Subject: Sheet loader for our laser cells

Dear design office,

We build laser cutting cells. Our customers still load them with an overhead crane and two men. We want a cantilever loader: an arm on one column that lifts a single steel sheet off a stack by vacuum, swings it across and lays it on the laser's table. We expect to need 60 a year.

The sheets measure 3,000 x 1,500 mm and weigh up to 500 kg. The stack is squared against stops to 5 mm, and its top lies 100 to 1,000 mm above the floor. The table lies at 670 mm. Stack and table are 4.85 m apart between centres, with their long edges parallel and facing each other. The sheet must arrive with its heading unchanged and repeat its place within 2 mm. On the way it passes over a guard 1.2 m high.

The column's foot gets a foundation 1.25 m square. Nothing may rise above 3.5 m, where the crane runs, and the crane lifts 2.5 t. A sheet should go from stack to table within a minute, 15 times an hour, two shifts a day. Thin oiled sheets cling together, but only one may come up. The air carries metal dust.

If power fails, the sheet must stay held, and the arm must neither sink nor swing. A break in the lifting gear must not drop the load by more than 50 mm. Nobody is inside the fence while it runs, and the fence's guard contacts must stop it. There is 400 V three-phase at 32 A, and air at 6 bar.

It will be built by our own works, a steel fabricator with a machine shop. There will be no moulds, dies or casting patterns for this product.

Kind regards,
Head of cell engineering

---

**What hangs on the column**

I estimate the cup frame at 210 kg, the boom at 380 kg and the carriage with its swing drive at 470 kg. With the sheet, 1,560 kg moves up and down, or 15.3 kN.

- About the swing axis: 710 kg x 9.81 x 2.8 m, plus 5 kN m for the boom, is 25 kN m.
- About the column's centre, with the boom straight ahead: 32 kN m.
- Sideways on the carriage, at full swing: 21.5 kN m.

**Reach, heading and drives**

| Question | Option | At the brief's limits | Result |
|---|---|---|---|
| Boom for 4.85 m | 2,425 mm, 90° each way | A tie rod that keeps the heading lies in line with the boom at both ends and loses its lever | No |
| | 3,430 mm, 45° each way | 22% more moment from sheet and frame | No |
| | 2,800 mm, 60° each way | 2 x 2,800 x sin 60° = 4,850 mm; the tie rod keeps a 260 mm lever | Chosen |
| Heading | Servo at the boom's tip | Another motor, brake and cable at 2.8 m | No |
| | Tie rod, equal cranks of 520 mm | Holds the heading without power | Chosen |
| Swing drive | Gear ring round the hub, 150 mm radius | 0.1 mm of backlash is 1.9 mm at the sheet | No |
| | Ball screw to the boom | 0.03 mm of pin play on a 252 mm lever is 0.33 mm at the sheet | Chosen |
| Lift | One screw | Its one nut is the only load path | No |
| | Two 16B chains | 2 x 60 kN breaking load against 15.3 kN, a factor of 7.8; one alone still gives 3.9 | Chosen |

**Lift and column**

A 15 N m servo motor works through 90:1 on sprockets of 69 mm pitch radius. The gearbox's 1,200 N m rating allows 17.0 kN, against the 15.3 kN needed. At 2,500 rpm the carriage rises at 200 mm/s. The motor's brake holds 20 x 90 / 0.069 = 26 kN.

The carriage runs on two size 45 rails with four blocks, 600 mm apart in height. Straight ahead, each upper block pulls and each lower one pushes with about 25 kN. At full swing, the upper and the lower pair each take 21.5 / 0.6 = 36 kN sideways, so the rails bear against machined shoulders and push screws back the blocks.

The column is 420 x 500 mm. Its two 12 mm sides alone have a section modulus of 2 x 12 x 500² / 6 = 1.0 x 10⁶ mm³, so 32 kN m gives 32 MPa. Unanchored, the loader would fall over: the moment divided by the weight puts the load over 1.2 m out, and the base reaches only 0.55 m. Twelve M24 anchors hold it to the foundation. That reaches only 0.625 m, so its weight or its tie to the floor slab must be worked out before a loader is set up.

Dust needs bellows in front of the rails. The 780 mm slide stays behind them and reaches through by a 280 mm neck, which saves 500 mm of column height.

If both chains go slack, a sprung pawl drops three teeth into a rack in the column's web. The estimated fall is 22 mm.

**Swing**

The hub turns on two taper roller bearings about a fixed 100 mm kingpin. Their centres are 379 mm apart, so each takes about 66 kN.

Sheet, frame and boom have an inertia of about 6,700 kg m². Reaching 40°/s in 1.5 s takes 3.1 kN m. The 9.55 N m motor, 4:1 gearbox and 40 mm lead push 5.4 kN continuously and about 16 kN at peak. On the shortest lever that is 1.35 and 4 kN m. Even a bare 35 mm rod over the longest 2,650 mm would buckle only at 22 kN.

Past 30° the boom may move outward at only 12°/s, watched by a safety switch. That leaves 150 J for a 200 J buffer at 61°.

The boom is a 500 x 280 mm box of 6 mm plate. At the hand hole, bending gives about 22 MPa.

**Holding one sheet**

Twelve flat cups of 160 mm and three bellows cups of 130 mm hold 20 kN at 0.8 bar of vacuum, four times the sheet. They form two separate circuits, each with its own ejector, check valve and reservoir. Either has rows on both sides of the sheet's middle. The weaker one still holds 1.5 times the load on its worse row.

The bellows cups hang from a bar on two levers. Two air cylinders turn these through 25° and raise the sheet's edge by about 98 mm before the lift starts. They pull 1.2 kN at the cups, enough for the full rise up to nearly 3 mm of thickness. Thicker sheets get the pull with less bend.

A double-sheet sensor hangs from the frame plate on a sprung stem, and its face lies on the sheet. On the stack it would feel the sheets below as well, so the controller reads it once the sheet has risen 50 mm. On a pair the lift stops. The sensor hangs near the middle between two cup rows 987 mm apart. A 1 mm sheet sags there by about 10 mm, even if the cups hold it level, and the stem reaches no lower than the cups' free lips.

**Pieces and how they are made**

At 60 a year without tooling, nearly everything is cut from plate, tube and bar. Accurate faces are finished after welding.

| Pieces | Material | Process and what it asks |
|---|---|---|
| Base, column, gussets | S235 | Laser-cut and welded, with flame-cut rail pads; stress-relieved, then both rail seats milled in one set-up through the open front, so the apron is screwed on |
| Slide, yoke, side arm | S355 | Laser- or flame-cut and welded; kingpin seats ground from one spindle |
| Boom and hub | S355 | Laser-cut plates, one fold; bearing seats ground in line after welding |
| Spines, cross arms, peel bar | S235 tube | Sawn and drilled; welded-in bosses take the strap bolts |
| Pedestal | S235 | Laser-cut plates round a sawn tube; bearing seat milled last |
| Shafts, most pins, sprockets | C45 | Turned; sprockets toothed on the mill |
| Screw housing | C45 | Sawn square bar, bored |
| Cup holders | Aluminium 6061-T6 | Sawn, drilled, clamped round the tube |
| Hood, covers, cabinet | DC01 | Laser-cut and folded |

Bought: rails, chains, bearings, ball screw, gearboxes, motors, cylinders, cups, vacuum gear, bellows and switchgear.

**Lines to moving parts**

A round energy chain on the column's left carries motor leads, multicore, air hose and earth to the carriage. Air and multicore cross the swing in a slack loop and run through a tube in the boom. The vacuum gear sits under the hood at the boom's tip, so vacuum hoses stay short. They drop through the slewing ring, free to twist.

**Assembly and service**

1. Fit rails, apron, chain take-up, lower bellows and slide to the column; then head shaft, chains, upper bellows and cap.
2. Add gearbox and lift motor; bolt and dowel the yoke to the neck.
3. Sling the boom in and drop the kingpin through from above.
4. Fit the screw drive, tie rod and bench-built cup frame, then vacuum gear, hood and cabinet.

Three hatches open onto the chain take-up, the parked chain clamp and the head shaft. The rail blocks are greased from four nipples on the yoke.

**Check against the brief**

- Sheet of 3,000 x 1,500 mm, 500 kg: met, but tightly. The cups span 2,980 mm, so the sheet's centre must lie 35 mm off the swivel axis, with 10 mm to spare at each end. The stops' 5 mm fits.
- 4.85 m and heading: met by geometry.
- Heights: met; between the limit switches the lips travel from 65 to 1,855 mm. The switch for swinging sits at about 1,395 mm. The 1.2 m guard must stand clear of the boom where it is lowered.
- Repeat within 2 mm: to be tested for the arm. **Missed** for the sheet, as the arm carries the stack's 5 mm over to the table. Can the stack be squared to well under 2 mm, or can the laser find the sheet's edge?
- Foot: met, 1,100 mm square on 1,250 mm. Height: met, 3,100 mm of the 3,500 mm allowed.
- Mass under 2.5 t: 2.0 to 2.2 t estimated; to be weighed.
- One minute: about 31 s estimated from a low stack, with 8 s for the swing; to be tested.
- 15 sheets an hour: lowering returns at most 2 x 28 kJ a cycle, or 240 W on a 1,000 W resistor. The rate is met; wear over two shifts a day is to be tested.
- One sheet only: **missed** for sheets of about 1 mm, to be tested for thicker ones. Peeling alone would let a clinging pair go unnoticed, so the double-sheet sensor stops the lift on a pair; its range of thickness is to be tested. Its face can't be relied on to touch a 1 mm sheet that sags by 10 mm between the cups, so before release the sensor must move close to a cup row, or its stem must reach further down.
- Dust: the rails are covered, but the swing's ball screw runs open, with only the nut's wipers. It needs a bellows or a spiral cover. The life of both is to be tested.
- Power failure: met at rest, where the brakes hold both axes, the lift with 26 kN against 15.3 kN and the level swing with 2.5 kN m, and the vacuum valves keep their state. **Missed** in motion: a loaded lift still sinks about 90 mm, and the boom swings on by up to about 25°. Can your cell allow that? If not, the drives need a backup supply, so that the motors can stop both axes sooner. Holding time is to be tested.
- Drop under 50 mm: 22 mm estimated if both chains break, to be tested. **Missed** if the brake, gearbox, its torque arm, a key, the head shaft or the chain clamp fails, because the chains then stay taut and the pawl stays out. There is no second brake, so nobody may stand below. Before release the carriage needs a second pawl beside the first, free of the chains, on a rack widened for both; it must drop in at overspeed and whenever the lift stands. Its room between the chains, its fall and its landing load have to be worked out and tested.
- Guard contacts: met for stopping; they act on the safety relay, which cuts the torque and drops both brakes. How far off the gates must stand has to be worked out from the run-on.
- Supply: met, about 8 kW, or 12 A of the 32 A; cylinders and ejectors are laid out for the 6 bar.
- No moulds, dies or patterns: met.

The lift's end buffers take creep speed only, and the swing buffers are not made for a hit at 40°/s. The swing relies on its slow-down switch. The lift's limit switches answer 40 mm before its buffers, or 200 ms at 200 mm/s; 5 mm would leave only 25 ms. The lower one still lets the lips go 35 mm below the lowest stack, to press the cups on.

At a limit switch the controller stops the lift by its motor. With the rotor, estimated at 0.003 kg m², the full load stops like 6,700 kg. The peak of 25.5 kN leaves 10.2 kN over the weight, which takes 13 mm, after about 10 mm for a response of 50 ms; to be tested. If the motor fails at that moment too, a brake that closes in 0.1 s needs about 55 mm on the way down without a sheet and 90 mm with one, and the carriage hits its lower buffers. Buffers made for that hit, or more travel below the switch, have to be worked out before release.

The second pawl is not in the model yet: it still has only one, on the narrower rack.

design.py (build123d, millimetres) builds the pieces and their assembly, and ends with product, the parts list, where each made piece names the folder of its shop programs. Its other words: bodies: what moves as one, the first standing still; joins: how the copies of a body hold; joints: a tree, each at 0 in the pose drawn; loops: pins that close a linkage; couples: gears, screws, belts and cables; springs: their two ends; cables: drawn only; order: each copy with the way it comes from, and how far; show: about six seconds of the product at work; stands: false if it is held, hung or bolted down; mounted: what a wall, door or bench holds; slings: cloth or cord fast to two bodies; carries: the load of its use; yearly: how many are made in a year; spec: the ratings, loads, sizes and flows of such a product; drives: what moves each axis; tools: tool points with their payload; unit: two parts of one bought reducer or screw; tolerances: datums, sizes and fits that matter, by piece. Part 1 of 6:

FILE: design.py
"""Cantilever vacuum sheet loader for 3000 x 1500 sheets of 500 kg.

A carriage with a fall catch is lifted on a column by two chains. A ball screw swings the boom, and a tie rod
keeps the cup frame's heading. Two air cylinders peel the sheet's edge off the stack.
"""
from math import acos, atan2, cos, degrees, hypot, pi, radians, sin, tan

from build123d import *


# Axes
SWING_Y, REACH, CRANK = -500, 2800, 520
SWING, SWING_RANGE = -30, 60
LIFT_DOWN, LIFT_UP, OVERTRAVEL = 1290, 560, 10  # 1850 stroke
PEEL_RANGE = 25

# Base and column
BASE, BASE_T = 1100, 20
ANCHOR_HOLE, ANCHOR_EDGE, ANCHOR_MID = 28, 470, 110  # for M24 floor anchors
COL_W, COL_D, COL_TOP, CAP_T = 420, 500, 3080, 20
SIDE_T, WEB_T, BACK_T, APRON_T = 12, 10, 6, 8
COL_X, COL_Y = COL_W / 2, COL_D / 2
COL_IN = COL_X - SIDE_T
WEB_Y, BACK_Y, APRON_Y = -85, 242, -248
WEB_RIB_W, WEB_RIB_T, WEB_RIB_Z = 80, 10, range(880, 2641, 440)
APRON_W, CLEAT_W, CLEAT_T, CLEAT_H, CLEAT_HOLES = 388, 40, 20, 355, (35, 130, 225, 320)  # the apron is screwed on after the rails
CLEAT_X = COL_IN - CLEAT_W / 2
GUSSET_TOP, GUSSET_L, GUSSET_NOSE, GUSSET_T, GUSSET_HOLE = 600, 290, 65, 15, 150
LINTEL_H = 28
CAP_BAR = 30
CAP_BAR_Y = (WEB_Y + WEB_T + CAP_BAR / 2, BACK_Y - BACK_T - CAP_BAR / 2)
CAP_SCREW_X = (-120, 0, 120)
HATCH_W, HATCH_H, HATCH_LAP, HATCH_Z = 260, 300, 25, (250, 670, 2880)  # at take-up, parked chain clamp and head shaft
SHELF_Z, SHELF_W, SHELF_L, SHELF_RIM, SHELF_T, SHELF_DROP, SHELF_GUSSET_T = 2205, 130, 380, 40, 4, 205, 6

# Lift guides, size 45
RAIL_X, RAIL_Z, RAIL_L, RAIL_PITCH, RAIL_H, RAIL_SEAT = 140, 380, 2670, 105, 38, 21
RAIL_HOLES = [22.5 + k * RAIL_PITCH for k in range(26)]
RAIL_W, PAD_W, PAD_T, SHOULDER_H = 45, 90, 24.5, 5.5
GUIDE_H, GUIDE_W, GUIDE_L, GUIDE_SPAN = 70, 86, 171, 600
GUIDE_HOLES = (60, 80)
PUSH_SCREWS = [(15, s * GUIDE_SPAN / 2 + y) for s in (-1, 1) for y in (-30, 30)]
BUFFER_X, BUFFER_Y, BUFFER_D, BUFFER_H, LEDGE_W, LEDGE_T = 80, -180, 40, 40, 50, 40

# Lift drive, chain ISO 606 16B-1
PITCH, TEETH, LINKS, ROLLER, LINK_H = 25.4, 17, 238, 15.88, 21
PITCH_R = PITCH / 2 / sin(pi / TEETH)
SEAT_R, SEAT_ANGLE, FLANK_R, FLANK_L, TIP_D, TOOTH_W = 8.1, 125, 40, 11, 149, 16
CHAIN_X, HEAD_Y, HEAD_Z = 45, -40, 2935
IDLER_Z = HEAD_Z - (LINKS - TEETH) / 2 * PITCH
SHAFT_D, BELLY_D, BELLY_X, SHAFT_X, SHAFT_L = 50, 60, 216, -270, 680
SPROCKET_KEY, GEAR_KEY = (0, 23, 160, 18, 11), (345, 19.5, 110, 14, 9)  # DIN 6885: x, radius of the seat, length, width, height
SPROCKET_KEYWAY, GEAR_KEYWAY, SET_SCREW_Z = 34.4, 28.8, 30
UNIT_W, UNIT_HOLES, UNIT_FLANGE = 143, 111, 16  # UCF210
UNIT_PAD_T, SHAFT_WAY = 8, 74
FORK_X, FORK_T, AXLE_D, AXLE_L, TAKE_UP_X, AXLE_FLAT = 75, 15, 25, 240, 106, 10  # the chains' pins and connecting links pass between the forks
IDLER_BORE, IDLER_DEPTH, IDLER_MOUTH, IDLER_GROOVE, AXLE_FLAT_L = 46, 19.5, 4.5, (55, 2.15), 20  # groove DIN 472
IDLER_SEAT = CHAIN_X - TOOTH_W / 2 + IDLER_MOUTH
GEAR_X, GEAR_W, GEAR_OFFSET, GEAR_FLANGE, GEAR_WEB = 280, 138, 110, 190, 6
LAYSHAFT, LAYSHAFT_CAP, HYPOID_RATIO, HELICAL_RATIO = (-90, 60), 52, 15, 6
GEAR_HOLES = [(x, y) for x in (-155, 175) for y in (-125, 125)]
TORQUE_X, TORQUE_T, TORQUE_BUSH_D, TORQUE_BUSH_L, TORQUE_SPIGOT = 250, 20, 50, 45, 30  # the gearbox rides on the shaft, held by a torque arm
SERVO, SERVO_PILOT, SERVO_PCD, SERVO_FLANGE, SERVO_SHAFT = 130, 110, 145, 12, 22
LIFT_MOTOR_L, SWING_MOTOR_L, PLUG_X, PLUG_BACK, PLUG_TOP = 245, 177, 18, 26, 68

# Carriage
CAR_Z, CAR_W, CAR_H, FACE_T = 2080, 376, 780, 19.5
CAR_X = CAR_W / 2
SLIDE_T, SLIDE_SINK, NECK_T, NECK_H = 24.5, 13, 52.5, 280
SLIDE_Y = WEB_Y - PAD_T - GUIDE_H
BLOCK_SEAT = 0.5  # the guide blocks' seats are ground this deep into the slide's back
SLIDE_BACK = SLIDE_Y + BLOCK_SEAT
NECK_Y = SLIDE_Y - SLIDE_T
FACE_Y = NECK_Y - NECK_T
YOKE_Y = FACE_Y - FACE_T
SLIDE_RIB_X, SLIDE_RIB_H, SLIDE_RIB_T, SLIDE_RIB_FLAT = 72, 88, 15, 290
YOKE_SCREWS = [(x, y) for x in (-130, -45, 45, 130) for y in (-110, 110)]
YOKE_DOWELS = [(x, y) for x in (-88, 88) for y in (-110, 110)]  # they take 21.5 kN m at full swing
DOWEL_D, DOWEL_L, DOWEL_SEAT = 25, 50, 24.96
CLAMP_Z = HEAD_Z - 38 * PITCH
CLAMP_W, CLAMP_L, CLAMP_T, COMB_H, COMB_W, COMB_SEATS = 124, 134, 59, 21.8, 15, 5
CLAMP_HOLES, CLAMP_THREAD, CLAMP_DOWEL, LAND_W, KEEPER_HOLES, KEEPER_T = (80, 80), 20, 45, 32, [(0, -40), (0, 40)], 10
PAWL_Y, PAWL_RISE, PAWL_L, PAWL_T, PAWL_LUG_T, PAWL_TEETH = 190, 35, 175, 20, 18, 3
PAWL_SWING, PAWL_HOME = 5, 6  # it meets the rack at the first angle, and the load draws it home to the second
FEELER_D, FEELER_L, FEELER_Y, SPRING_D, SPRING_WIRE, SPRING_Y, SPRING_SEAT = 12, 120, -116, 16, 2, -100, 5
SPRING_L, SPRING_FREE, SPRING_COILS, SPRING_DRILLED = PAWL_RISE + 2 * SPRING_SEAT, 68, 10, 4.7
RACK_Z, RACK_TEETH, RACK_PITCH, RACK_DEPTH, RACK_LAND, RACK_W, RACK_T = 770, 100, 20, 10, 2, 40, 25
RACK_L, RACK_SLOT = RACK_TEETH * RACK_PITCH, RACK_T + 0.3
FACE_WAY, LEAD_WAY, GREASE_WAY, SLIDE_WAY_D = (-60, -20), (CHAIN_X, 30), (102, 0), 11  # for the chain switches' leads and the grease lines
DOG_X, DOG_L, DOG_T, SWITCH_Y, SWITCH_NOSE, SWITCH_DROP = 194, 50, 16, -165, 13, 200
LEAD_CLIP_DROP, LEAD_CLIP_EAR = 165, -11
LIMIT_LEAD = 40  # a lift limit switch answers this far before the buffers, and the dog still covers it there
SWITCH_Z = (CAR_Z + LIFT_UP + OVERTRAVEL - LIMIT_LEAD + DOG_L / 2, 2150, 1425)  # upper limit, safe swing height, table height
LOW_SWITCH = (SLIDE_RIB_X + SLIDE_RIB_T / 2, CAR_Z - LIFT_DOWN - OVERTRAVEL + LIMIT_LEAD - SLIDE_RIB_FLAT)  # lower limit
BELLOWS_W, FOLDS, BELLOWS_SCREW_X, BELLOWS_TAB, BELLOWS_BAND_Z = 390, 52, (-150, 0, 150), 14, 1010
BELLOWS_FOOT = 440  # it folds down behind the apron
BRACKET_Z, BRACKET_T, BRACKET_NOSE, BRACKET_FLAT, BRACKET_SIDE = (1750, 2350), 40, 140, 100, 20
BRACKET_BACK = YOKE_Y - SWING_Y
BRACKET_RIB_X, BRACKET_RIB_L, BRACKET_RIB_H, BRACKET_RIB_T = 66, 140, 58, 12
CHEEK_L, CHEEK_T, CHEEK_HOLE, CHEEK_HOLE_Y, CHEEK_HOLE_Z = 148, 20, 60, -330, 2035
TOOLING = 6.6  # holes that hold plates on the mill
COVER_T, COVER_H, COVER_SCREW_Y = 2, 118, (20, 170)
ARM_Z, ARM_T, ARM_GAP, ARM_END, ARM_FRONT, ARM_BACK = 1825, 20, 140, 750, -70, 50
ARM_TOP_Z = ARM_Z + ARM_T + ARM_GAP
YOKE_RIB_Z, YOKE_RIB_T = (1820, 1990), 15
YOKE_RIB_END, YOKE_RIB_MIDDLE = (86, 150), (126, 198)  # front and back edge, behind the swing axis
STOP_W, STOP_L, STOP_BUFFER_R, STOP_BUFFER_D, STOP_BUFFER_H = 175, 214, 290, 80, 20  # the boom meets a buffer at 61 degrees
STOP_R = (CAR_X - STOP_W * cos(radians(SWING_RANGE))) / sin(radians(SWING_RANGE))
CAM_Z, CAM_TRACK, CAM_TONGUE, CAM_T, CAM_SLOT, SENSOR_BAR_Y = 2090, 40, 24, 6, 14, -368
CAM_SLOW, CAM_LIMIT, CAM_SCREW, CAM_END = 30, 62, 72, 78  # a switch answers 1.5 degrees before an edge; slots set it by 2 either way

# Swing pivot, on two 30220 bearings
HUB_D, HUB_BORE, HUB_Z, HUB_L = 220, 168, 1810, 470
KINGPIN_D, KINGPIN_HEAD, KINGPIN_Z = 100, 120, 1725
CUP_D, CONE_D, TAPER_W, HUB_SEAT, SLEEVE_D, SLEEVE_L, SEAL_W = 180, 146, 37, 64, 140, 47, 12
KINGPIN_TOP = BRACKET_Z[1] + BRACKET_T + 12
KINGPIN_SCREWS = [(-35, 0), (35, 0)]

# Boom: x runs out from the swing axis
BOOM_Z, BOOM_H, BOOM_W, BOOM_T = 1840, 500, 280, 6
BOOM_TOP, BOOM_Y = BOOM_Z + BOOM_H, BOOM_W / 2
BOOM_IN = BOOM_Y - BOOM_T
ROOT_X, ROOT_T, ROOT_SLOPE, TOP_END = HUB_D / 2, 20, 75, 2380
COLLAR_Y, COLLAR_T, COLLAR_Z = 132, 15, (1905, 2170)
HUB_CHEEK_Z, HUB_CHEEK_H, HUB_CHEEK_T = 1865, 360, 8
TANGENT = degrees(atan2(COLLAR_Y, ROOT_X) + acos(HUB_D / 2 / hypot(ROOT_X, COLLAR_Y)))
BULKHEAD_X = (STOP_BUFFER_R - BOOM_T / 2, 800, 1500, 2200)  # the first backs the sides at the swing buffers
WAY_Y, WAY_Z, GROMMET_D, NOTCH_L, DROP_D = -92, 2290, 50, 65, 100
CONDUIT_X, CONDUIT_L, CONDUIT_D, CONDUIT_WALL = 770, 1590, 48.3, 2
HAND_HOLE_X, HAND_HOLE_L, HAND_HOLE_W, HAND_HOLE_LAP = 560, 320, 160, 24
TIP_X, TIP_Z, TIP_T = 2620, 1825, 25
HOOD_X, HOOD_TOP, HOOD_BOTTOM, HOOD_HEEL, NOSE_TOP_X, NOSE_X, NOSE_KNEE = 2375, 2430, 1845, 2560, 2845, 3035, 1955
NOSE_ANGLE = degrees(atan2(HOOD_TOP - NOSE_KNEE, NOSE_X - NOSE_TOP_X))
HOOD_SCREWS = [(2450, 2290), (2820, 2290), (2620, 1900), (2940, 1900)]
BAR_W, BAR_T, BAR_HOLE, NOSE_BARS = 30, 12, 100, (150, 440)
TANK_X, TANK_Y, TANK_FEET, TANK_D, TANK_H = 2490, 66, 80, 125, 330
DECK_BARS, DECK_Z, DECK_T = (2600, 2955), 2012, 5
LUG_X, LUG_Y, LUG_T, LUG_GAP, LUG_PAD_T = 2200, 215, 15, 31, 10

# Swing actuator: x runs from the trunnion to the boom
SCREW_Z = ARM_Z + ARM_T + ARM_GAP / 2
SCREW_D, SCREW_LEAD, SCREW_END = 40, 40, 1500  # the steep lead keeps it to 540 rpm, and under 0.8 of its whirling speed at every length
PLANETARY_L, PLANETARY_RATIO = 75, 4  # with it the motor's tail stands out behind the side arm
COUPLING_BORE, COUPLING_END, COUPLING_SCREWS = 70, 20, (-38, 4)
HOUSING_L, HOUSING_BORE, THRUST_D, THRUST_W, CAP_SPIGOT, THRUST_CAP_T, THRUST_PCD = 150, 50, 62, 30, 3, 12, 84
THRUST_X, HOUSING_THREAD, PILOT_DEPTH = HOUSING_L / 2 - CAP_SPIGOT, 16, 20
TRUNNION_D, TRUNNION_SHANK, TRUNNION_FLANGE, TRUNNION_PCD, BUSH_D = 25, 36, 8, 56, 32
TRUNNION_BACK = 30  # behind the housing's middle, so that the motor's tail passes the lift motor at full height
PUSH_D, PUSH_WALL, PUSH_L, PUSH_START, NUT_D, NUT_SLEEVE_L, NUT_SOCKET = 68, 6, 1290, 105, 80, 42, 14
EYE_D, EYE_W, EYE_SEAT, PIN_CAP_T, PIN_THREAD = 25, 31, 62, 5, 20  # rod ends ISO 12240-4, series K
NUT_THREAD, PLUG_SPIGOT, PLUG_THREAD = 60, 25, 42
TIE_Z, TIE_D, TIE_WALL, TIE_START = 1800, 60, 4, 190

# Swivel and pedestal
RING_D, RING_BORE, RING_RACE, RING_H, RING_STEP, RING_OUTER_PCD, RING_INNER_PCD, RING_SCREWS = 360, 200, 280, 60, 10, 328, 232, 12
CRANK_T, PEDESTAL_D, PEDESTAL_WALL, RIBS, RIB_T, RIB_FOOT = 20, 140, 8, 8, 10, 265
RING_SEAT, RING_PLAY, TIP_HOLE = 2, 0.3, 120
RING_Z = TIP_Z + RING_SEAT - RING_H
CRANK_Z = RING_Z + RING_SEAT - CRANK_T

# Cup frame: y runs along the sheet, from the swivel axis
SPINE_X, SPINE_Z, SPINE_W, SPINE_H, SPINE_WALL, SPINE_Y, SPINE_L = 250, 1520, 50, 100, 4, -1230, 2700
SPINE_TOP = SPINE_Z + SPINE_H
PLATE_W, PLATE_L, PLATE_T = 640, 680, 15
PEDESTAL_H = CRANK_Z - SPINE_TOP - PLATE_T
CROSS, CROSS_WALL, CROSS_L, CROSS_Y = 50, 3, 1130, (-920, -372, 615, 1385)
CROSS_Z = SPINE_Z - CROSS / 2
STRAP_W, SADDLE_W, STRAP_T, STRAP_R, STRAP_HOLE, STRAP_FOOT, STRAP_PLAY = 30, 100, 6, 8, 52, 68, 0.5
STRAP_DRAW = 1.5  # the bolts pull the feet across this gap onto solid steel, and so squeeze the spine; drawn untightened
INSERT_D, INSERT_THREAD, RIVET_NUT = 18, 20, 7
SADDLE_Y, SADDLE_HOLE = 275, 30
CUP_X, LIP_Z, CUP_SIZE, CUP_H, PEEL_CUP_SIZE, PEEL_CUP_H = (-540, 0, 540), 1325, 160, 42, 130, 60
STEM_L, PEEL_STEM_L, STEM_D, STEM_HOLE, STEM_NUT, VALVE_PORT = 196, 150, 20, 20.5, 8, (34, 16)
STEM_SLEEVE, PEEL_STEM_SLEEVE, STEM_TRAVEL, PEEL_STEM_TRAVEL, PLUNGER_D, PLUNGER_HEAD = 112, 104, 45, 25, 14, 12
HOLDER_W, HOLDER_H, HOLDER_T, HOLDER_HOLE, STEM_OFFSET, JAW_T = 40, 80, 50, 30, 35, 8
PEEL_Y, PEEL_Z, PEEL_L = -1390, 1460, 1200
POST_W, POST_D, POST_H, POST_Y = SPINE_W, 80, 195, -1380
HANG_Z, CHECK_Z = 1655, 1585  # the bar hangs on the upper pins, so its cups follow the sheet's edge
PIVOT_Y, PIVOT_Z, PIVOT_D, PIVOT_BUSH, LEVER_T, LEVER_GAP = -1140, 1570, 16, 22, 5, 60
RAM_Z, RAM_EYE_Y, RAM_FOOT_Y = 1665, -1314, -960
MANIFOLD_X, TRUNK_RISE, MANIFOLD_HOLES, HOSE_BIGHT = -130, 45, [(-20, -8), (20, -8)], 130

# Cabinet
CAB_W, CAB_Y, CAB_D, CAB_Z, CAB_H, CAB_T, CAB_LIP = 710, 300, 370, 890, 1340, 1.5, 25
CAB_X, CAB_MID = CAB_W / 2, CAB_Z + CAB_H / 2
DOOR_D, DOOR_GAP, DOOR_INSET, LOCK_X, HINGE_OUT, HINGE_Z = 18, 6, 10, 305, 13, (1100, 2020)
SILL_H, GASKET_W, GASKET_T, GASKET_EDGE = 20, 15, 9, 3.5  # the door's rim squeezes the foam by a third
DOOR_Y, DOOR_RANGE = CAB_Y + CAB_D + DOOR_GAP + DOOR_D, 120
HINGE_L, HINGE_CLIP_Z, HINGE_GROOVE = 40, 40.3, (6, 0.75)  # DIN 6799
HANGER_L, HANGER_HOLE, HANGER_Z = 500, 220, (925, 2180)
PANEL_W, PANEL_H, PANEL_Z, PANEL_T, STANDOFF = 640, 1020, 1470, 6, 16
PANEL_Y = CAB_Y + STANDOFF + PANEL_T
PANEL_SCREWS = [(x, PANEL_Z + z) for x in (-305, 305) for z in (-490, 0, 490)]
DIN_Z, DIN_L, DIN_H, DIN_SCREW = (1540, 1320, 1100), 560, 7.5, 265
VENT, BUZZER = (520, 1990, 150, 150), (525, 1555)
SCREEN, START_BUTTON, DOOR_STOP_BUTTON = (0, 1650, 150, 150), (-50, 1500), (50, 1500)  # on the door, out of the boom's reach
STOP_BUTTON, EARTH_STUD, DOOR_STUD, COLUMN_EARTH = (600, 1480), (-290, 945), (-240, 1250), (-176, 700)
ISOLATOR, FAN = (600, 1350, 60, 60), (500, 1050, 125, 125)
AIR_Y, AIR_Z, AIR_L = 440, 1700, 150

# Cable ways
LOOP_X, LOOP_Y, ANCHOR_Y, LOOP_Z, LOOP_ANCHOR_Z, LOOP_T = -255, -60, 200, 1930, 1570, 10
LOOP_D, LOOP_PCD, SPLIT_GLAND, SPLIT_GLAND_H = 43, 23, 50, 35
ENTRY_Z, LIFT_ENTRY_X, SWITCH_ENTRY_X, LIFT_GLAND_Y = 2060, (120, 150), (40, 0, -40), (20, 55)
LOW_ENTRY, AIR_ENTRY, RESISTOR_ENTRY_Z = (sum(LIFT_ENTRY_X) / 2, ENTRY_Z + 28), (-312, ENTRY_Z), 1835
ENTRIES = [*[(x, ENTRY_Z) for x in (*LIFT_ENTRY_X, *SWITCH_ENTRY_X)], LOW_ENTRY, AIR_ENTRY]
FLOOR_ENTRIES = [(-320, 600), (-100, 350), (COLUMN_EARTH[0], 350)]
SIDE_EARTH, LOOP_EARTH = (212, 1720), (LOOP_X, -192)
MOTOR_LEADS, LEAD_Z = ((12, 7), (8, -8)), 15
LIFT_PLUG_Z = HEAD_Z - GEAR_FLANGE - LIFT_MOTOR_L + PLUG_BACK

# Units with two M5 ears: x, y on their plate, length, and the angle of that length
EAR, EAR_T = 8, 4
EJECTORS = [(2695, y, 90, 0) for y in (-70, 70)]
SUCTION_VALVES = [(2840, y, 110, 0) for y in (-95, 95)]
AIR_BLOCK, NOSE_BOX = (2680, 0, 100, 0), (2935, 0, 120, 90)
PEEL_VALVE, FRAME_BOX, SHEET_SENSOR = (0, 200, 110, 0), (110, -110, 80, 90), (0, -290, 40, 0)
DOUBLE_SENSOR = (110, -250, 80, 0)
TEES = [(-110, -20, 40, 0), (-160, 25, 40, 0)]
CARRIAGE_BOX, CABLE_CLAMP, GREASE_BLOCK = (0, 190, 110, 0), (330, 32, 32, 60), (-110, -180, 90, 90)
CHAIN_SWITCHES = [(x, 125, 40, 90) for x in (-CHAIN_X, CHAIN_X)]
LIFT_DRIVE, SWING_DRIVE, FILTER = (-135, 1800, 250, 90), (255, 1800, 200, 90), (140, 1800, 220, 90)
RESISTORS = [(y, 2030, 320, 90) for y in (420, 560)]  # outside on the cabinet's left wall, in free air

CLEARANCE = {5: 5.5, 6: 6.6, 8: 9, 10: 11, 12: 13.5, 16: 17.5}
COARSE = {5: 0.8, 6: 1, 8: 1.25, 10: 1.5, 12: 1.75, 14: 2, 16: 2}
SUNK = {6: 13.5, 8: 18, 10: 22.5}  # ISO 10642
FLATS = {8: 13, 10: 16, 12: 18, 24: 36}
RIGHT, LEFT, BACK, FRONT, UP, DOWN = (1, 0, 0), (-1, 0, 0), (0, 1, 0), (0, -1, 0), (0, 0, 1), (0, 0, -1)
SIDES = (-1, 1)
OUTWARD = {-1: LEFT, 1: RIGHT}


# Places and patterns

def at(x=0, y=0, z=0, up=UP, along=None):
    """A place whose z points up and whose x points along; on an upright face y is the height."""
    return Location(Plane((x, y, z), along or {RIGHT: BACK, LEFT: FRONT, BACK: LEFT}.get(up, RIGHT), up))


def spot(place, x=0, y=0, z=0):
    return tuple((place * Pos(x, y, z)).position)


def way(place, direction):
    return tuple(Vector(spot(place, *direction)) - place.position)


def polar(r, angle):
    return r * cos(radians(angle)), r * sin(radians(angle))


def circle(pcd, count, first=0):
    return [polar(pcd / 2, first + k * 360 / count) for k in range(count)]


def corners(w, h, x=0, y=0):
    return [(x + i * w / 2, y + j * h / 2) for i in SIDES for j in SIDES]


def ears(*units):
    return [(x + dx, y + dy) for x, y, length, angle in units for dx, dy in circle(length + 2 * EAR, 2, angle)]


def seat(unit):
    return Location((*unit[:2], 0), (0, 0, unit[3]))


# Sketches and features

def outline(points, plane=Plane.XY):
    """A closed sketch through corners (x, y) or (x, y, fillet radius)."""
    with BuildSketch(plane) as sketch:
        Polygon(*[p[:2] for p in points], align=None)
        for x, y, radius in [p for p in points if len(p) == 3]:
            fillet(sketch.vertices().sort_by_distance((x, y, 0))[0], radius)
    return sketch.sketch


def oblong(w, h, radius=0, x=0, y=0, plane=Plane.XY):
    with BuildSketch(plane) as sketch:
        with Locations((x, y)):
            if radius:
                RectangleRounded(w, h, radius)
            else:
                Rectangle(w, h)
    return sketch.sketch


def folded(points, t, radius, plane=Plane.XY):
    """The section of a bent sheet that lies to the left of a line of corners."""
    line = [Vector(p) for p in points]
    lefts = [(b - a).normalized().rotate(Axis.Z, 90) for a, b in zip(line, line[1:])]
    near, far = [], []
    for p, a, b in zip(line, lefts[:1] + lefts, lefts + lefts[-1:]):
        q, turn = p + (a + b) * (t / (1 + a.dot(b))), a.cross(b).Z
        near.append((p.X, p.Y, radius + t * (turn > 0)) if turn else (p.X, p.Y))
        far.append((q.X, q.Y, radius + t * (turn < 0)) if turn else (q.X, q.Y))
    return outline(near + far[::-1], plane)


def chamfered(profile):
    """The corners of a turned profile, given as (diameter, z) or (diameter, z, chamfer), as (r, z)."""
    line = [Vector(p[0] / 2, p[1]) for p in profile]
    points = []
    for k, p in enumerate(line):
        if len(profile[k]) == 3:
            points += [p + (q - p).normalized() * profile[k][2] for q in (line[k - 1], line[(k + 1) % len(line)])]
        else:
            points.append(p)
    return [(p.X, p.Y) for p in points]


def turned(profile):
    revolve(outline(chamfered(profile), Plane.XZ), Axis.Z)


def ring(bore, outside, z0, z1, edge=0.5):
    return [(bore, z0, edge), (outside, z0, edge), (outside, z1, edge), (bore, z1, edge)]


def boss(d, z0, z1, places=((0, 0),), mode=Mode.ADD):
    with Locations(*places):
        with Locations((0, 0, (z0 + z1) / 2)):
            Cylinder(d / 2, z1 - z0, mode=mode)


def pocket(d, z0, z1, places=((0, 0),)):
    boss(d, z0, z1, places, Mode.SUBTRACT)


def block(x0, x1, y0, y1, z0, z1, mode=Mode.ADD):
    with Locations(((x0 + x1) / 2, (y0 + y1) / 2, (z0 + z1) / 2)):
        Box(x1 - x0, y1 - y0, z1 - z0, mode=mode)


def hexagon(flats, z0, z1, mode=Mode.ADD):
    extrude(outline(circle(flats / cos(pi / 6), 6), Plane.XY.offset(z0)), z1 - z0, mode=mode)


def holes(d, places=((0, 0),)):
    with Locations(*places):
        Hole(d / 2)


def sunk(d, mouth, places):
    with Locations(*places):
        CounterSinkHole(d / 2, mouth / 2, counter_sink_angle=90)


def tapped(d, depth, places, pitch=None):
    """Blind threads, each with its core hole three pitches deeper."""
    pitch = pitch or COARSE[d]
    pocket(d, -depth, 0, places)
    pocket(d - pitch, -depth - 3 * pitch, 0, places)


def spring_seat(place):
    """A drilled seat; the spring's end coil stands in its cone."""
    d = SPRING_D + 1
    with Locations(place):
        add(lathe_part([(0, 0), (d, 0), (d, SPRING_DRILLED), (0, SPRING_DRILLED + 0.3 * d)]), mode=Mode.SUBTRACT)


def window(sketch, depth):
    extrude(sketch, depth, mode=Mode.SUBTRACT)


def box_tube(w, h, wall, length, plane=Plane.XY):
    extrude(oblong(w, h, 2 * wall, plane=plane), length)
    window(oblong(w - 2 * wall, h - 2 * wall, wall, plane=plane), length)


# Column

ANCHORS = corners(2 * ANCHOR_EDGE, 2 * ANCHOR_EDGE) + corners(2 * ANCHOR_EDGE, 2 * ANCHOR_MID) + corners(2 * ANCHOR_MID, 2 * ANCHOR_EDGE)
HATCH_SCREWS = corners(HATCH_W + HATCH_LAP, HATCH_H - 2 * HATCH_LAP)
APRON_SCREWS = [(s * CLEAT_X, y) for s in SIDES for y in CLEAT_HOLES]


def make_base_plate():
    with BuildPart() as plate:
        extrude(oblong(BASE, BASE, 10), BASE_T)
        holes(ANCHOR_HOLE, ANCHORS)
        holes(10, [(s * TAKE_UP_X, HEAD_Y) for s in SIDES])  # chain take-up
    return plate.part


def make_gusset():
    height = GUSSET_TOP - BASE_T
    with BuildPart() as gusset:
        extrude(outline([(15, 0), (GUSSET_L, 0), (GUSSET_L, 20), (GUSSET_NOSE, height), (0, height), (0, 15)]), GUSSET_T)
        holes(GUSSET_HOLE, [(125, 130)])
    return gusset.part


def column_side():
    extrude(outline([(-COL_Y, BASE_T), (COL_Y, BASE_T), (COL_Y, COL_TOP), (-COL_Y, COL_TOP)]), SIDE_T)
    holes(SHAFT_WAY, [(HEAD_Y, HEAD_Z)])
    holes(14, corners(UNIT_HOLES, UNIT_HOLES, HEAD_Y, HEAD_Z))


def make_left_side():
    with BuildPart() as side:
        column_side()
        holes(6, [SIDE_EARTH])
    return side.part


def make_right_side():
    with BuildPart() as side:
        column_side()
        holes(TORQUE_SPIGOT, [(HEAD_Y + TORQUE_X, HEAD_Z)])
        holes(5, [(SWITCH_Y + LEAD_CLIP_EAR, z - LEAD_CLIP_DROP) for z in SWITCH_Z])
        holes(18, [(SWITCH_Y, z) for z in SWITCH_Z])  # M18 x 1
        holes(20, [(y, LIFT_PLUG_Z) for y in LIFT_GLAND_Y])  # M20 x 1.5 glands
    return side.part


def make_bearing_pad():
    with BuildPart() as pad:
        extrude(oblong(UNIT_W, UNIT_W, 8), UNIT_PAD_T)
        holes(SHAFT_WAY)
        holes(14, corners(UNIT_HOLES, UNIT_HOLES))
    return pad.part


def make_column_web():
    edge = [(FORK_X - 1, 300, 20), (FORK_X - 1, BASE_T), (COL_IN, BASE_T), (COL_IN, HEAD_Z - 100), (COL_IN - 16, HEAD_Z - 100, 6),
            (COL_IN - 16, HEAD_Z + 100, 6), (COL_IN, HEAD_Z + 100), (COL_IN, COL_TOP)]
    with BuildPart() as web:
        extrude(outline(edge + [(-p[0], *p[1:]) for p in edge[::-1]]), WEB_T)
        window(oblong(180, 180, 20, 0, HEAD_Z), WEB_T)
        window(oblong(CLAMP_W + 16, CLAMP_L + 26, 10, 0, HATCH_Z[1]), WEB_T)  # the chain keeper comes out here
        window(oblong(RACK_SLOT, RACK_L + 1, y=RACK_Z + (RACK_L + 1) / 2), WEB_T)  # the fall catch's rack stands in it
        holes(18, [LOW_SWITCH])  # M18 x 1
    return web.part


def saw_teeth(x, y, count):
    """The corners of the fall catch's teeth, from x, y upward: a flat that bears, a land and a ramp each."""
    tooth = [(0, 0), (RACK_DEPTH, 0), (RACK_DEPTH, RACK_LAND), (0, RACK_PITCH - RACK_LAND)]
    return [(x + dx, y + k * RACK_PITCH + dy) for k in range(count) for dx, dy in tooth]


def make_catch_rack():
    with BuildPart() as rack:
        extrude(outline([(RACK_W, 0), (RACK_W, RACK_L), (0, RACK_L), *saw_teeth(0, RACK_PITCH, RACK_TEETH - 1)[::-1], (0, 0)]), RACK_T)
    return rack.part


def make_web_rib():  # ties web, rack and sides together behind the rails
    x, notch, depth = COL_IN, RACK_SLOT / 2, RACK_W - WEB_T
    edge = [(notch, depth), (notch, 8), (notch + 8, 0), (x - 12, 0), (x, 12), (x, WEB_RIB_W)]
    with BuildPart() as rib:
        extrude(outline(edge + [(-x, y) for x, y in edge[::-1]]), WEB_RIB_T)
    return rib.part


def make_column_back():
    with BuildPart() as back:
        extrude(outline([(-COL_IN, BASE_T), (COL_IN, BASE_T), (COL_IN, COL_TOP), (-COL_IN, COL_TOP)]), BACK_T)
        for z in HATCH_Z:
            window(oblong(HATCH_W, HATCH_H, 20, 0, z), BACK_T)
            holes(6, [(x, z + y) for x, y in HATCH_SCREWS])
        holes(GROMMET_D, [(sum(LIFT_ENTRY_X) / 2, ENTRY_Z)])
        holes(6, [COLUMN_EARTH])
    return back.part


def make_hatch():
    with BuildPart() as hatch:
        extrude(oblong(HATCH_W + 2 * HATCH_LAP, HATCH_H + 2 * HATCH_LAP, 12), COVER_T)
        holes(CLEARANCE[6], HATCH_SCREWS)
    return hatch.part


def make_apron():
    height = GUSSET_TOP - BASE_T
    with BuildPart() as plate:
        extrude(oblong(APRON_W, height, y=height / 2), APRON_T)
        holes(CLEARANCE[6], [(x, BELLOWS_FOOT - BELLOWS_TAB - BASE_T) for x in BELLOWS_SCREW_X])
        sunk(CLEARANCE[8], SUNK[8], [(x, y, APRON_T) for x, y in APRON_SCREWS])
    return plate.part


def make_apron_cleat():  # ends below the rails
    with BuildPart() as cleat:
        extrude(oblong(CLEAT_W, CLEAT_H, y=CLEAT_H / 2), CLEAT_T)
        holes(8, [(0, y) for y in CLEAT_HOLES])
    return cleat.part


def make_lintel():
    with BuildPart() as lintel:
        extrude(oblong(BELLOWS_W, LINTEL_H, y=LINTEL_H / 2), APRON_T)
        holes(CLEARANCE[6], [(x, BELLOWS_TAB) for x in BELLOWS_SCREW_X])
    return lintel.part


def make_column_cap():
    with BuildPart() as cap:
        extrude(oblong(COL_W, COL_D, 3), CAP_T)
        sunk(CLEARANCE[10], SUNK[10], [(x, y, CAP_T) for x in CAP_SCREW_X for y in CAP_BAR_Y])
        holes(8, [(s * BUFFER_X, BUFFER_Y) for s in SIDES])
    return cap.part


def make_cap_bar():
    with BuildPart() as bar:
        extrude(oblong(300, CAP_BAR), CAP_BAR)
        holes(10, [(x, 0) for x in CAP_SCREW_X])
    return bar.part


def make_rail_pad():  # welded to the column's side, which takes the rail's pull
    edge, head, top = RAIL_X - COL_IN, HEAD_Z - RAIL_Z, PAD_T + SHOULDER_H
    with BuildPart() as pad:
        extrude(oblong(PAD_W, RAIL_L, 0, edge + PAD_W / 2, RAIL_L / 2), top)
        block(-RAIL_W / 2, edge + PAD_W, 0, RAIL_L, PAD_T, top, Mode.SUBTRACT)  # the seat's shoulder takes the side load of the swung boom
        for y in (head, RAIL_L - head):
            for s in SIDES:
                window(oblong(28, 25, 5, edge, y + s * UNIT_HOLES / 2), top)  # room for the head bearings' taps
        holes(12, [(0, y) for y in RAIL_HOLES])  # size 45 rail, ISO 12090-1
    return pad.part


def make_buffer_ledge():
    with BuildPart() as ledge:
        extrude(oblong(2 * COL_IN, LEDGE_W), LEDGE_T)
        tapped(8, 18, [at(s * BUFFER_X, 0, LEDGE_T) for s in SIDES])
    return ledge.part


def make_axle_fork():
    slot, floor = AXLE_D / 2 + 0.25, 69  # one pitch of take-up
    with BuildPart() as fork:
        extrude(outline([(-35, 0), (70, 0), (35, 140), (slot + 3, 140), (slot, 134), (slot, floor, 8),
                         (-slot, floor, 8), (-slot, 134), (-slot - 3, 140), (-35, 140)]), FORK_T)
    return fork.part


def make_shelf():
    with BuildPart() as shelf:
        extrude(folded([(SHELF_W, -SHELF_RIM), (SHELF_W, 0), (0, 0)], SHELF_T, 5, Plane.XZ), SHELF_L)
    return shelf.part


def make_shelf_gusset():
    w = SHELF_W - SHELF_T
    with BuildPart() as gusset:
        extrude(outline([(0, -SHELF_T), (0, -SHELF_DROP), (12, -SHELF_DROP), (w, -SHELF_RIM), (w, -12), (w - 8, -SHELF_T)]), SHELF_GUSSET_T)
    return gusset.part


def make_cabinet_hanger():
    with BuildPart() as hanger:
        box_tube(CROSS, CROSS, CROSS_WALL, HANGER_L, Plane.YZ.offset(-HANGER_L / 2))
        holes(INSERT_D, [at(s * HANGER_HOLE, up=BACK) for s in SIDES])
    return hanger.part


def make_loop_anchor():
    front, back = ANCHOR_Y - 45, ANCHOR_Y + 45
    with BuildPart() as plate:
        extrude(outline([(-COL_X, front), (-COL_X, back), (-300, back, 10), (-300, front, 10)]), LOOP_T)
        holes(SPLIT_GLAND + 0.5, [(LOOP_X, ANCHOR_Y)])
    return plate.part


# Lift drive

BELLY = [s * BELLY_X - SHAFT_X for s in SIDES]
HEAD_SHAFT = [(0, 0), (SHAFT_D, 0, 1.5), (SHAFT_D, BELLY[0]), (BELLY_D, BELLY[0], 1.5),
              (BELLY_D, BELLY[1], 1.5), (SHAFT_D, BELLY[1]), (SHAFT_D, SHAFT_L, 1.5), (0, SHAFT_L)]
SPROCKET = [(BELLY_D, 0, 1), (TIP_D, 0, 2), (TIP_D, TOOTH_W, 2), (95, TOOTH_W, 1), (95, 42, 1), (BELLY_D, 42, 1)]
IDLER_FIT = 51.99  # 52 K7
IDLER = [(IDLER_FIT, 0, 0.5), (TIP_D, 0, 2), (TIP_D, TOOTH_W, 2), (75, TOOTH_W), (75, 24, 1),
      (IDLER_BORE, 24, 0.5), (IDLER_BORE, IDLER_DEPTH), (IDLER_FIT, IDLER_DEPTH)]
IDLER_AXLE = [(0, -AXLE_L / 2), (AXLE_D, -AXLE_L / 2, 1), (AXLE_D, -IDLER_SEAT), (31, -IDLER_SEAT, 0.5),
              (31, IDLER_SEAT, 0.5), (AXLE_D, IDLER_SEAT), (AXLE_D, AXLE_L / 2, 1), (0, AXLE_L / 2)]
AXLE_SPACER = ring(25.5, 32, 0, 17.5)
TORQUE_SEAT, TORQUE_HOLES, TORQUE_TOOLING = GEAR_X - COL_X - (TORQUE_T + TORQUE_BUSH_L) / 2, GEAR_HOLES[2:], corners(60, 140, 200)
TORQUE_END = TORQUE_SEAT + TORQUE_BUSH_L - 0.5
TORQUE_PIN = [(0, -SIDE_T), (TORQUE_SPIGOT - 0.3, -SIDE_T, 1), (TORQUE_SPIGOT - 0.3, 0), (42, 0), (42, TORQUE_SEAT, 4),
              (EYE_D - 0.03, TORQUE_SEAT), (EYE_D - 0.03, TORQUE_END, 1), (0, TORQUE_END)]


def tooth_gap():
    """Where the roller seat meets the flank, and where the flank ends, on one side of the first gap."""
    x, y = polar(SEAT_R, 180 - SEAT_ANGLE / 2)
    dx, dy = polar(FLANK_L, 90 - SEAT_ANGLE / 2 + degrees(FLANK_L / 2 / FLANK_R))
    return (PITCH_R + x, y), (PITCH_R + x + dx, y + dy)


def cut_teeth():
    (x0, y0), (x1, y1) = tooth_gap()
    with BuildSketch() as gap:
        with BuildLine():
            ThreePointArc((x0, y0), (PITCH_R - SEAT_R, 0), (x0, -y0))
            RadiusArc((x0, y0), (x1, y1), -FLANK_R)
            RadiusArc((x0, -y0), (x1, -y1), FLANK_R)
            Polyline((x1, y1), (x1 + 10, 0), (x1, -y1))
        make_face()
    with BuildSketch() as gaps:
        with PolarLocations(0, TEETH):
            add(gap.sketch)
    window(gaps.sketch, TOOTH_W)


def key_shape(length, width, plane=Plane.XY):
    with BuildSketch(plane) as sketch:
        SlotOverall(length, width)
    return sketch.sketch


def make_head_shaft():  # 50 h6 and 60 h6
    with BuildPart() as shaft:
        turned(HEAD_SHAFT)
        for x, radius, length, width, height in (SPROCKET_KEY, GEAR_KEY):
            window(key_shape(length, width, Plane(at(radius, 0, x - SHAFT_X, RIGHT, UP))), height)
        tapped(12, 24, [at(z=SHAFT_L)])
    return shaft.part


def make_sprocket():
    with BuildPart() as sprocket:
        turned(SPROCKET)
        cut_teeth()
        window(oblong(SPROCKET_KEYWAY, SPROCKET_KEY[3], x=SPROCKET_KEYWAY / 2), 42)
        pocket(8, 0, 50, [at(z=SET_SCREW_Z, up=RIGHT)])
    return sprocket.part


def make_idler_sprocket():
    with BuildPart() as sprocket:
        turned(IDLER)  # seat for a 6205
        pocket(IDLER_GROOVE[0], IDLER_MOUTH - IDLER_GROOVE[1], IDLER_MOUTH)
        cut_teeth()
    return sprocket.part


def make_idler_axle():
    with BuildPart() as axle:
        turned(IDLER_AXLE)
        for s in SIDES:
            block(AXLE_FLAT, AXLE_D, -AXLE_D, AXLE_D, s * TAKE_UP_X - AXLE_FLAT_L / 2, s * TAKE_UP_X + AXLE_FLAT_L / 2, Mode.SUBTRACT)
            holes(CLEARANCE[10], [at(z=s * TAKE_UP_X, up=RIGHT)])
    return axle.part


def lathe_part(profile):
    with BuildPart() as part:
        turned(profile)
    return part.part


def make_axle_spacer():
    return lathe_part(AXLE_SPACER)


def make_torque_pin():
    with BuildPart() as pin:
        turned(TORQUE_PIN)
        tapped(12, PIN_THREAD, [at(z=TORQUE_END)])
    return pin.part


def make_torque_arm():
    edge = [(TORQUE_X + 45, 30, 30), (200, 150, 20), (150, 150, 20)]
    with BuildPart() as arm:
        extrude(outline(edge + [(x, -y, r) for x, y, r in edge[::-1]]), TORQUE_T)
        holes(12, TORQUE_HOLES)
        holes(TOOLING, TORQUE_TOOLING)
        sunk(TORQUE_BUSH_D, TORQUE_BUSH_D + 2, [(TORQUE_X, 0, TORQUE_T)])
    return arm.part


# Slide, behind the bellows

GUIDES, SLIDE_DOWEL = corners(2 * RAIL_X, GUIDE_SPAN), (0, CLAMP_Z + CLAMP_DOWEL - CAR_Z)
SLIDE_SCREWS = [p for pattern, places in ((GUIDE_HOLES, GUIDES), (CLAMP_HOLES, [(0, CLAMP_Z - CAR_Z)]))
                for place in places for p in corners(*pattern, *place)]
SLIDE_TOOLING, NECK_TOOLING, BRACKET_TOOLING = corners(280, 600), corners(290, 100), corners(250, 100, 0, 10)
SEAT_W, SEAT_L = CAR_W - 2 * RAIL_X, CAR_H - GUIDE_SPAN
SLIDE_WAYS = [(s * x, y) for x, y in (LEAD_WAY, GREASE_WAY) for s in SIDES]
COMB_Y = [(k - (COMB_SEATS - 1) / 2) * PITCH for k in range(COMB_SEATS)]
COMB_SEAT, COMB_AXIS, CLAMP_DOWEL_DEPTH = 16, HEAD_Y - PITCH_R - SLIDE_BACK, 28
FEELER, FEELER_SEAT = (COMB_AXIS - (LINK_H + FEELER_D) / 2 - PAWL_RISE, FEELER_Y), FEELER_D - 0.03


def make_slide_plate():
    back = Plane.XY.offset(-BLOCK_SEAT)
    with BuildPart() as plate:
        extrude(oblong(CAR_W, CAR_H, 5, plane=back), SLIDE_T + BLOCK_SEAT)
        for s in SIDES:
            window(oblong(110, 130, 20, 0, s * 280, back), SLIDE_T + BLOCK_SEAT)
        for x, y in GUIDES:
            window(oblong(SEAT_W, SEAT_L, 0, x, y, back), BLOCK_SEAT)
        holes(DOWEL_SEAT, [SLIDE_DOWEL])
        holes(SLIDE_WAY_D, SLIDE_WAYS)
        spring_seat(at(0, PAWL_Y + SPRING_Y, -BLOCK_SEAT))
        tapped(5, 10, [at(x, y, -BLOCK_SEAT, DOWN) for x, y in ears(*CHAIN_SWITCHES)])
        holes(TOOLING, SLIDE_TOOLING)
        holes(CLEARANCE[12], SLIDE_SCREWS)
        pocket(20, SLIDE_T - SLIDE_SINK, SLIDE_T, SLIDE_SCREWS)
    return plate.part


def make_slide_rib():
    end = CAR_H / 2
    with BuildPart() as rib:
        extrude(outline([(0, -end), (30, -end), (SLIDE_RIB_H, -SLIDE_RIB_FLAT), (SLIDE_RIB_H, SLIDE_RIB_FLAT), (30, end), (0, end)]), SLIDE_RIB_T)
        holes(12, PUSH_SCREWS)  # these back the guide blocks against side load
        holes(40, [(PAWL_RISE, PAWL_Y)])  # the pawl's pin goes in here
    return rib.part


def make_neck():
    with BuildPart() as neck:
        extrude(oblong(CAR_W - 30, NECK_H, 10), NECK_T)
        window(oblong(226, 160, 30), NECK_T)
        holes(16, YOKE_SCREWS)
        holes(DOWEL_SEAT, YOKE_DOWELS)
        holes(TOOLING, NECK_TOOLING)
    return neck.part


def make_switch_dog():
    with BuildPart() as dog:
        extrude(oblong(40, DOG_L, x=20), DOG_T)
    return dog.part


def make_chain_clamp():
    with BuildPart() as clamp:
        extrude(oblong(CLAMP_W, CLAMP_L), CLAMP_T)
        for s in SIDES:
            extrude(oblong(COMB_W, CLAMP_L, x=s * CHAIN_X), CLAMP_T + COMB_H)
        for y in COMB_Y:
            holes(COMB_SEAT, [at(0, y, COMB_AXIS, RIGHT)])
            window(oblong(CLAMP_W, COMB_SEAT, y=y, plane=Plane.XY.offset(COMB_AXIS)), COMB_H)
        extrude(oblong(LAND_W, CLAMP_L), CLAMP_T + COMB_H)
        pocket(DOWEL_D, 0, CLAMP_DOWEL_DEPTH, [(0, CLAMP_DOWEL)])
        tapped(12, CLAMP_THREAD, [at(x, y, 0, DOWN) for x, y in corners(*CLAMP_HOLES)])
        tapped(10, CLAMP_THREAD, [at(x, y, CLAMP_T + COMB_H) for x, y in KEEPER_HOLES])
    return clamp.part


def make_chain_keeper():
    with BuildPart() as keeper:
        extrude(oblong(CLAMP_W, CLAMP_L, 5), KEEPER_T)
        sunk(CLEARANCE[10], SUNK[10], [(x, y, KEEPER_T) for x, y in KEEPER_HOLES])
    return keeper.part


def make_fall_catch():
    """A pawl. The taut chains hold its feeler back; if both go slack, a spring swings its three teeth into the rack.

    The loaded carriage falls 22 at most, and lands with 85 kN on teeth that bear 190.
    """
    face = WEB_Y - SLIDE_BACK - PAWL_RISE - 0.5
    toe = [Vector(p).rotate(Axis.Z, -PAWL_HOME) for p in [(face - 24, -PAWL_L), *saw_teeth(face, -PAWL_L, PAWL_TEETH)[1:]]]
    with BuildPart() as pawl:
        extrude(outline([(-22, 22, 18), (-22, -20, 20), (0, -80, 20), (0, -150, 20), *[(p.X, p.Y) for p in toe], (21, 22, 18)]), PAWL_T)
        holes(EYE_D)
        holes(FEELER_SEAT, [FEELER])
        spring_seat(at(0, SPRING_Y, PAWL_T / 2, RIGHT))
    return pawl.part


def make_catch_lug():
    with BuildPart() as lug:
        extrude(outline([(-PAWL_RISE, 22), (-PAWL_RISE, -55), (22, -18, 20), (22, 22, 20)]), PAWL_LUG_T)
        holes(EYE_D)
    return lug.part


def make_catch_spring():
    return round_tube(SPRING_D, SPRING_WIRE, SPRING_L)


# Yoke and side arm

def make_face_plate():
    with BuildPart() as plate:
        extrude(oblong(CAR_W, CAR_H, 3), FACE_T)
        holes(CLEARANCE[16], YOKE_SCREWS)
        holes(DOWEL_D, YOKE_DOWELS)
        holes(CHEEK_HOLE, [FACE_WAY])
        tapped(5, 10, [at(x, y, FACE_T) for x, y in ears(CARRIAGE_BOX, GREASE_BLOCK)])
    return plate.part


BRACKET_EDGE = [(CAR_X, BRACKET_BACK), (CAR_X, -BRACKET_SIDE), (BRACKET_FLAT, -BRACKET_NOSE),
                (-BRACKET_FLAT, -BRACKET_NOSE), (-CAR_X, -BRACKET_SIDE), (-CAR_X, BRACKET_BACK)]


def bracket_outline():
    return outline([BRACKET_EDGE[0], *[(*p, 20) for p in BRACKET_EDGE[1:-1]], BRACKET_EDGE[-1]])


def make_lower_bracket():
    with BuildPart() as bracket:
        extrude(bracket_outline(), BRACKET_T)
        holes(TOOLING, BRACKET_TOOLING)
        sunk(KINGPIN_D, KINGPIN_D + 2, [(0, 0, BRACKET_T)])
    return bracket.part


def make_upper_bracket():
    with BuildPart() as bracket:
        extrude(bracket_outline(), BRACKET_T)
        holes(TOOLING, BRACKET_TOOLING)
        sunk(KINGPIN_HEAD, KINGPIN_HEAD + 2, [(0, 0, BRACKET_T)])
        tapped(6, 12, [at(s * CAR_X, y, BRACKET_T / 2, OUTWARD[s]) for s in SIDES for y in COVER_SCREW_Y])
    return bracket.part


def make_bracket_rib():
    with BuildPart() as rib:
        extrude(outline([(0, 0), (BRACKET_RIB_L, 0), (BRACKET_RIB_L, 24), (20, BRACKET_RIB_H), (0, BRACKET_RIB_H)]), BRACKET_RIB_T)
    return rib.part


def make_yoke_cheek():
    z0, z1 = BRACKET_Z[0] + BRACKET_T, BRACKET_Z[1]
    with BuildPart() as cheek:
        extrude(oblong(CHEEK_L, z1 - z0, 0, YOKE_Y - CHEEK_L / 2, (z0 + z1) / 2), CHEEK_T)
        holes(CHEEK_HOLE, [(CHEEK_HOLE_Y, CHEEK_HOLE_Z)])  # cable way
    return cheek.part


def make_yoke_rib():  # ties the cheeks together behind the hub, and backs side arm and swing stops
    x, (front, back) = CAR_X - CHEEK_T, YOKE_RIB_MIDDLE
    edge = [(40, front, 40), *[(x, y) for y in YOKE_RIB_END], (120, back, 20)]
    with BuildPart() as rib:
        extrude(outline(edge + [(-p[0], *p[1:]) for p in edge[::-1]]), YOKE_RIB_T)
    return rib.part


def make_pivot_cover():
    with BuildPart() as cover:
        extrude(folded(BRACKET_EDGE, COVER_T, 3), COVER_H)
        holes(7.5, [at(0, y, BRACKET_T / 2, RIGHT) for y in COVER_SCREW_Y])
    return cover.part


def make_pivot_cover_top():
    with BuildPart() as lid:
        extrude(outline([(x + (1 if x > 0 else -1), y - (y < 0), 3) for x, y in BRACKET_EDGE]), COVER_T)
    return lid.part


TRUNNION_SCREWS = circle(TRUNNION_PCD, 4, 45)


def make_arm_plate():
    with BuildPart() as plate:
        extrude(outline([(CAR_X, 76), (440, ARM_FRONT, 60), (ARM_END, ARM_FRONT, 3), (ARM_END, ARM_BACK, 10),
                         (365, ARM_BACK, 60), (CAR_X, 150)]), ARM_T)
        holes(TRUNNION_SHANK, [(CRANK, 0)])
        holes(6, [(CRANK + x, y) for x, y in TRUNNION_SCREWS])
        holes(5, ears(CABLE_CLAMP))
    return plate.part


def make_arm_web():
    mitre = ARM_T / 2 * cos(radians(SWING_RANGE)) / sin(radians(SWING_RANGE))
    with BuildPart() as web:
        extrude(outline([(mitre, -ARM_T / 2), (STOP_L, -ARM_T / 2), (STOP_L, ARM_T / 2), (-mitre, ARM_T / 2)]), ARM_GAP / 2, both=True)
        holes(12, [at(STOP_BUFFER_R - STOP_R, up=FRONT)])
    return web.part


def make_arm_end():
    with BuildPart() as end:
        extrude(oblong(100, ARM_GAP, x=50), ARM_T)
    return end.part


def make_sensor_bar():
    with BuildPart() as bar:
        extrude(oblong(CAR_W - 2 * CHEEK_T, CAM_TRACK + 50, y=CAM_TRACK / 2), 10)
        holes(18, [(0, 0), (0, CAM_TRACK)])  # M18 x 1
    return bar.part

def make_loop_bracket():
    root = SWING_Y + (STOP_W + ARM_T / 2 - CAR_X * cos(radians(SWING_RANGE))) / sin(radians(SWING_RANGE))
    dx, dy = polar(170, -90 - SWING_RANGE)  # it backs the left swing stop
    with BuildPart() as plate:
        extrude(outline([(-CAR_X, root), (-CAR_X, -285), (-218, -285, 10), (-218, -5, 10), (-305, -5, 10), (-305, -100, 10), (dx - CAR_X, root + dy)]), LOOP_T)
        holes(6, [LOOP_EARTH])
        holes(SPLIT_GLAND + 0.5, [(LOOP_X, LOOP_Y)])
    return plate.part


# Swing pivot

KINGPIN_STEP, KINGPIN_L = HUB_Z + HUB_L - HUB_SEAT + TAPER_W + SLEEVE_L - KINGPIN_Z, KINGPIN_TOP - KINGPIN_Z
KINGPIN_THREAD, KINGPIN_RELIEF = 28, (96.5, 6)  # M100 x 2 for a KM20 nut
KINGPIN = [(0, 0), (KINGPIN_D - 0.03, 0, 2), (KINGPIN_D - 0.03, KINGPIN_STEP), (KINGPIN_HEAD - 0.05, KINGPIN_STEP, 1),
           (KINGPIN_HEAD - 0.05, KINGPIN_L, 1), (0, KINGPIN_L)]
SEAL_SLEEVE = ring(KINGPIN_D + 0.1, SLEEVE_D, 0, SLEEVE_L, 1.5)
CUP_SEAT = CUP_D - 0.05  # P7, as the outer rings turn
HUB = [(CUP_SEAT, 0, 1), (HUB_D, 0), (HUB_D, HUB_L), (CUP_SEAT, HUB_L, 1), (CUP_SEAT, HUB_L - HUB_SEAT),
       (HUB_BORE, HUB_L - HUB_SEAT), (HUB_BORE, HUB_SEAT), (CUP_SEAT, HUB_SEAT)]
HUB_NIPPLES = [Rot(Z=70) * at(-HUB_D / 2, 0, z, LEFT) for z in (20, HUB_L - 20)]  # between each seal and its bearing
CAM_SCREWS = [Rot(Z=CAM_SCREW) * at(HUB_D / 2, 0, s * CAM_TRACK / 2, RIGHT) for s in SIDES]
CAM_SEATS = [at(z=CAM_Z - HUB_Z, up=up, along=LEFT) for up in (DOWN, UP)]


def make_kingpin():  # 100 g6, so that the cones slide to their preload
    with BuildPart() as pin:
        turned(KINGPIN)
        pocket(KINGPIN_D + 2, KINGPIN_THREAD, KINGPIN_THREAD + KINGPIN_RELIEF[1])
        boss(KINGPIN_RELIEF[0], KINGPIN_THREAD, KINGPIN_THREAD + KINGPIN_RELIEF[1])
        tapped(10, 20, [at(x, y, KINGPIN_L) for x, y in KINGPIN_SCREWS])
    return pin.part
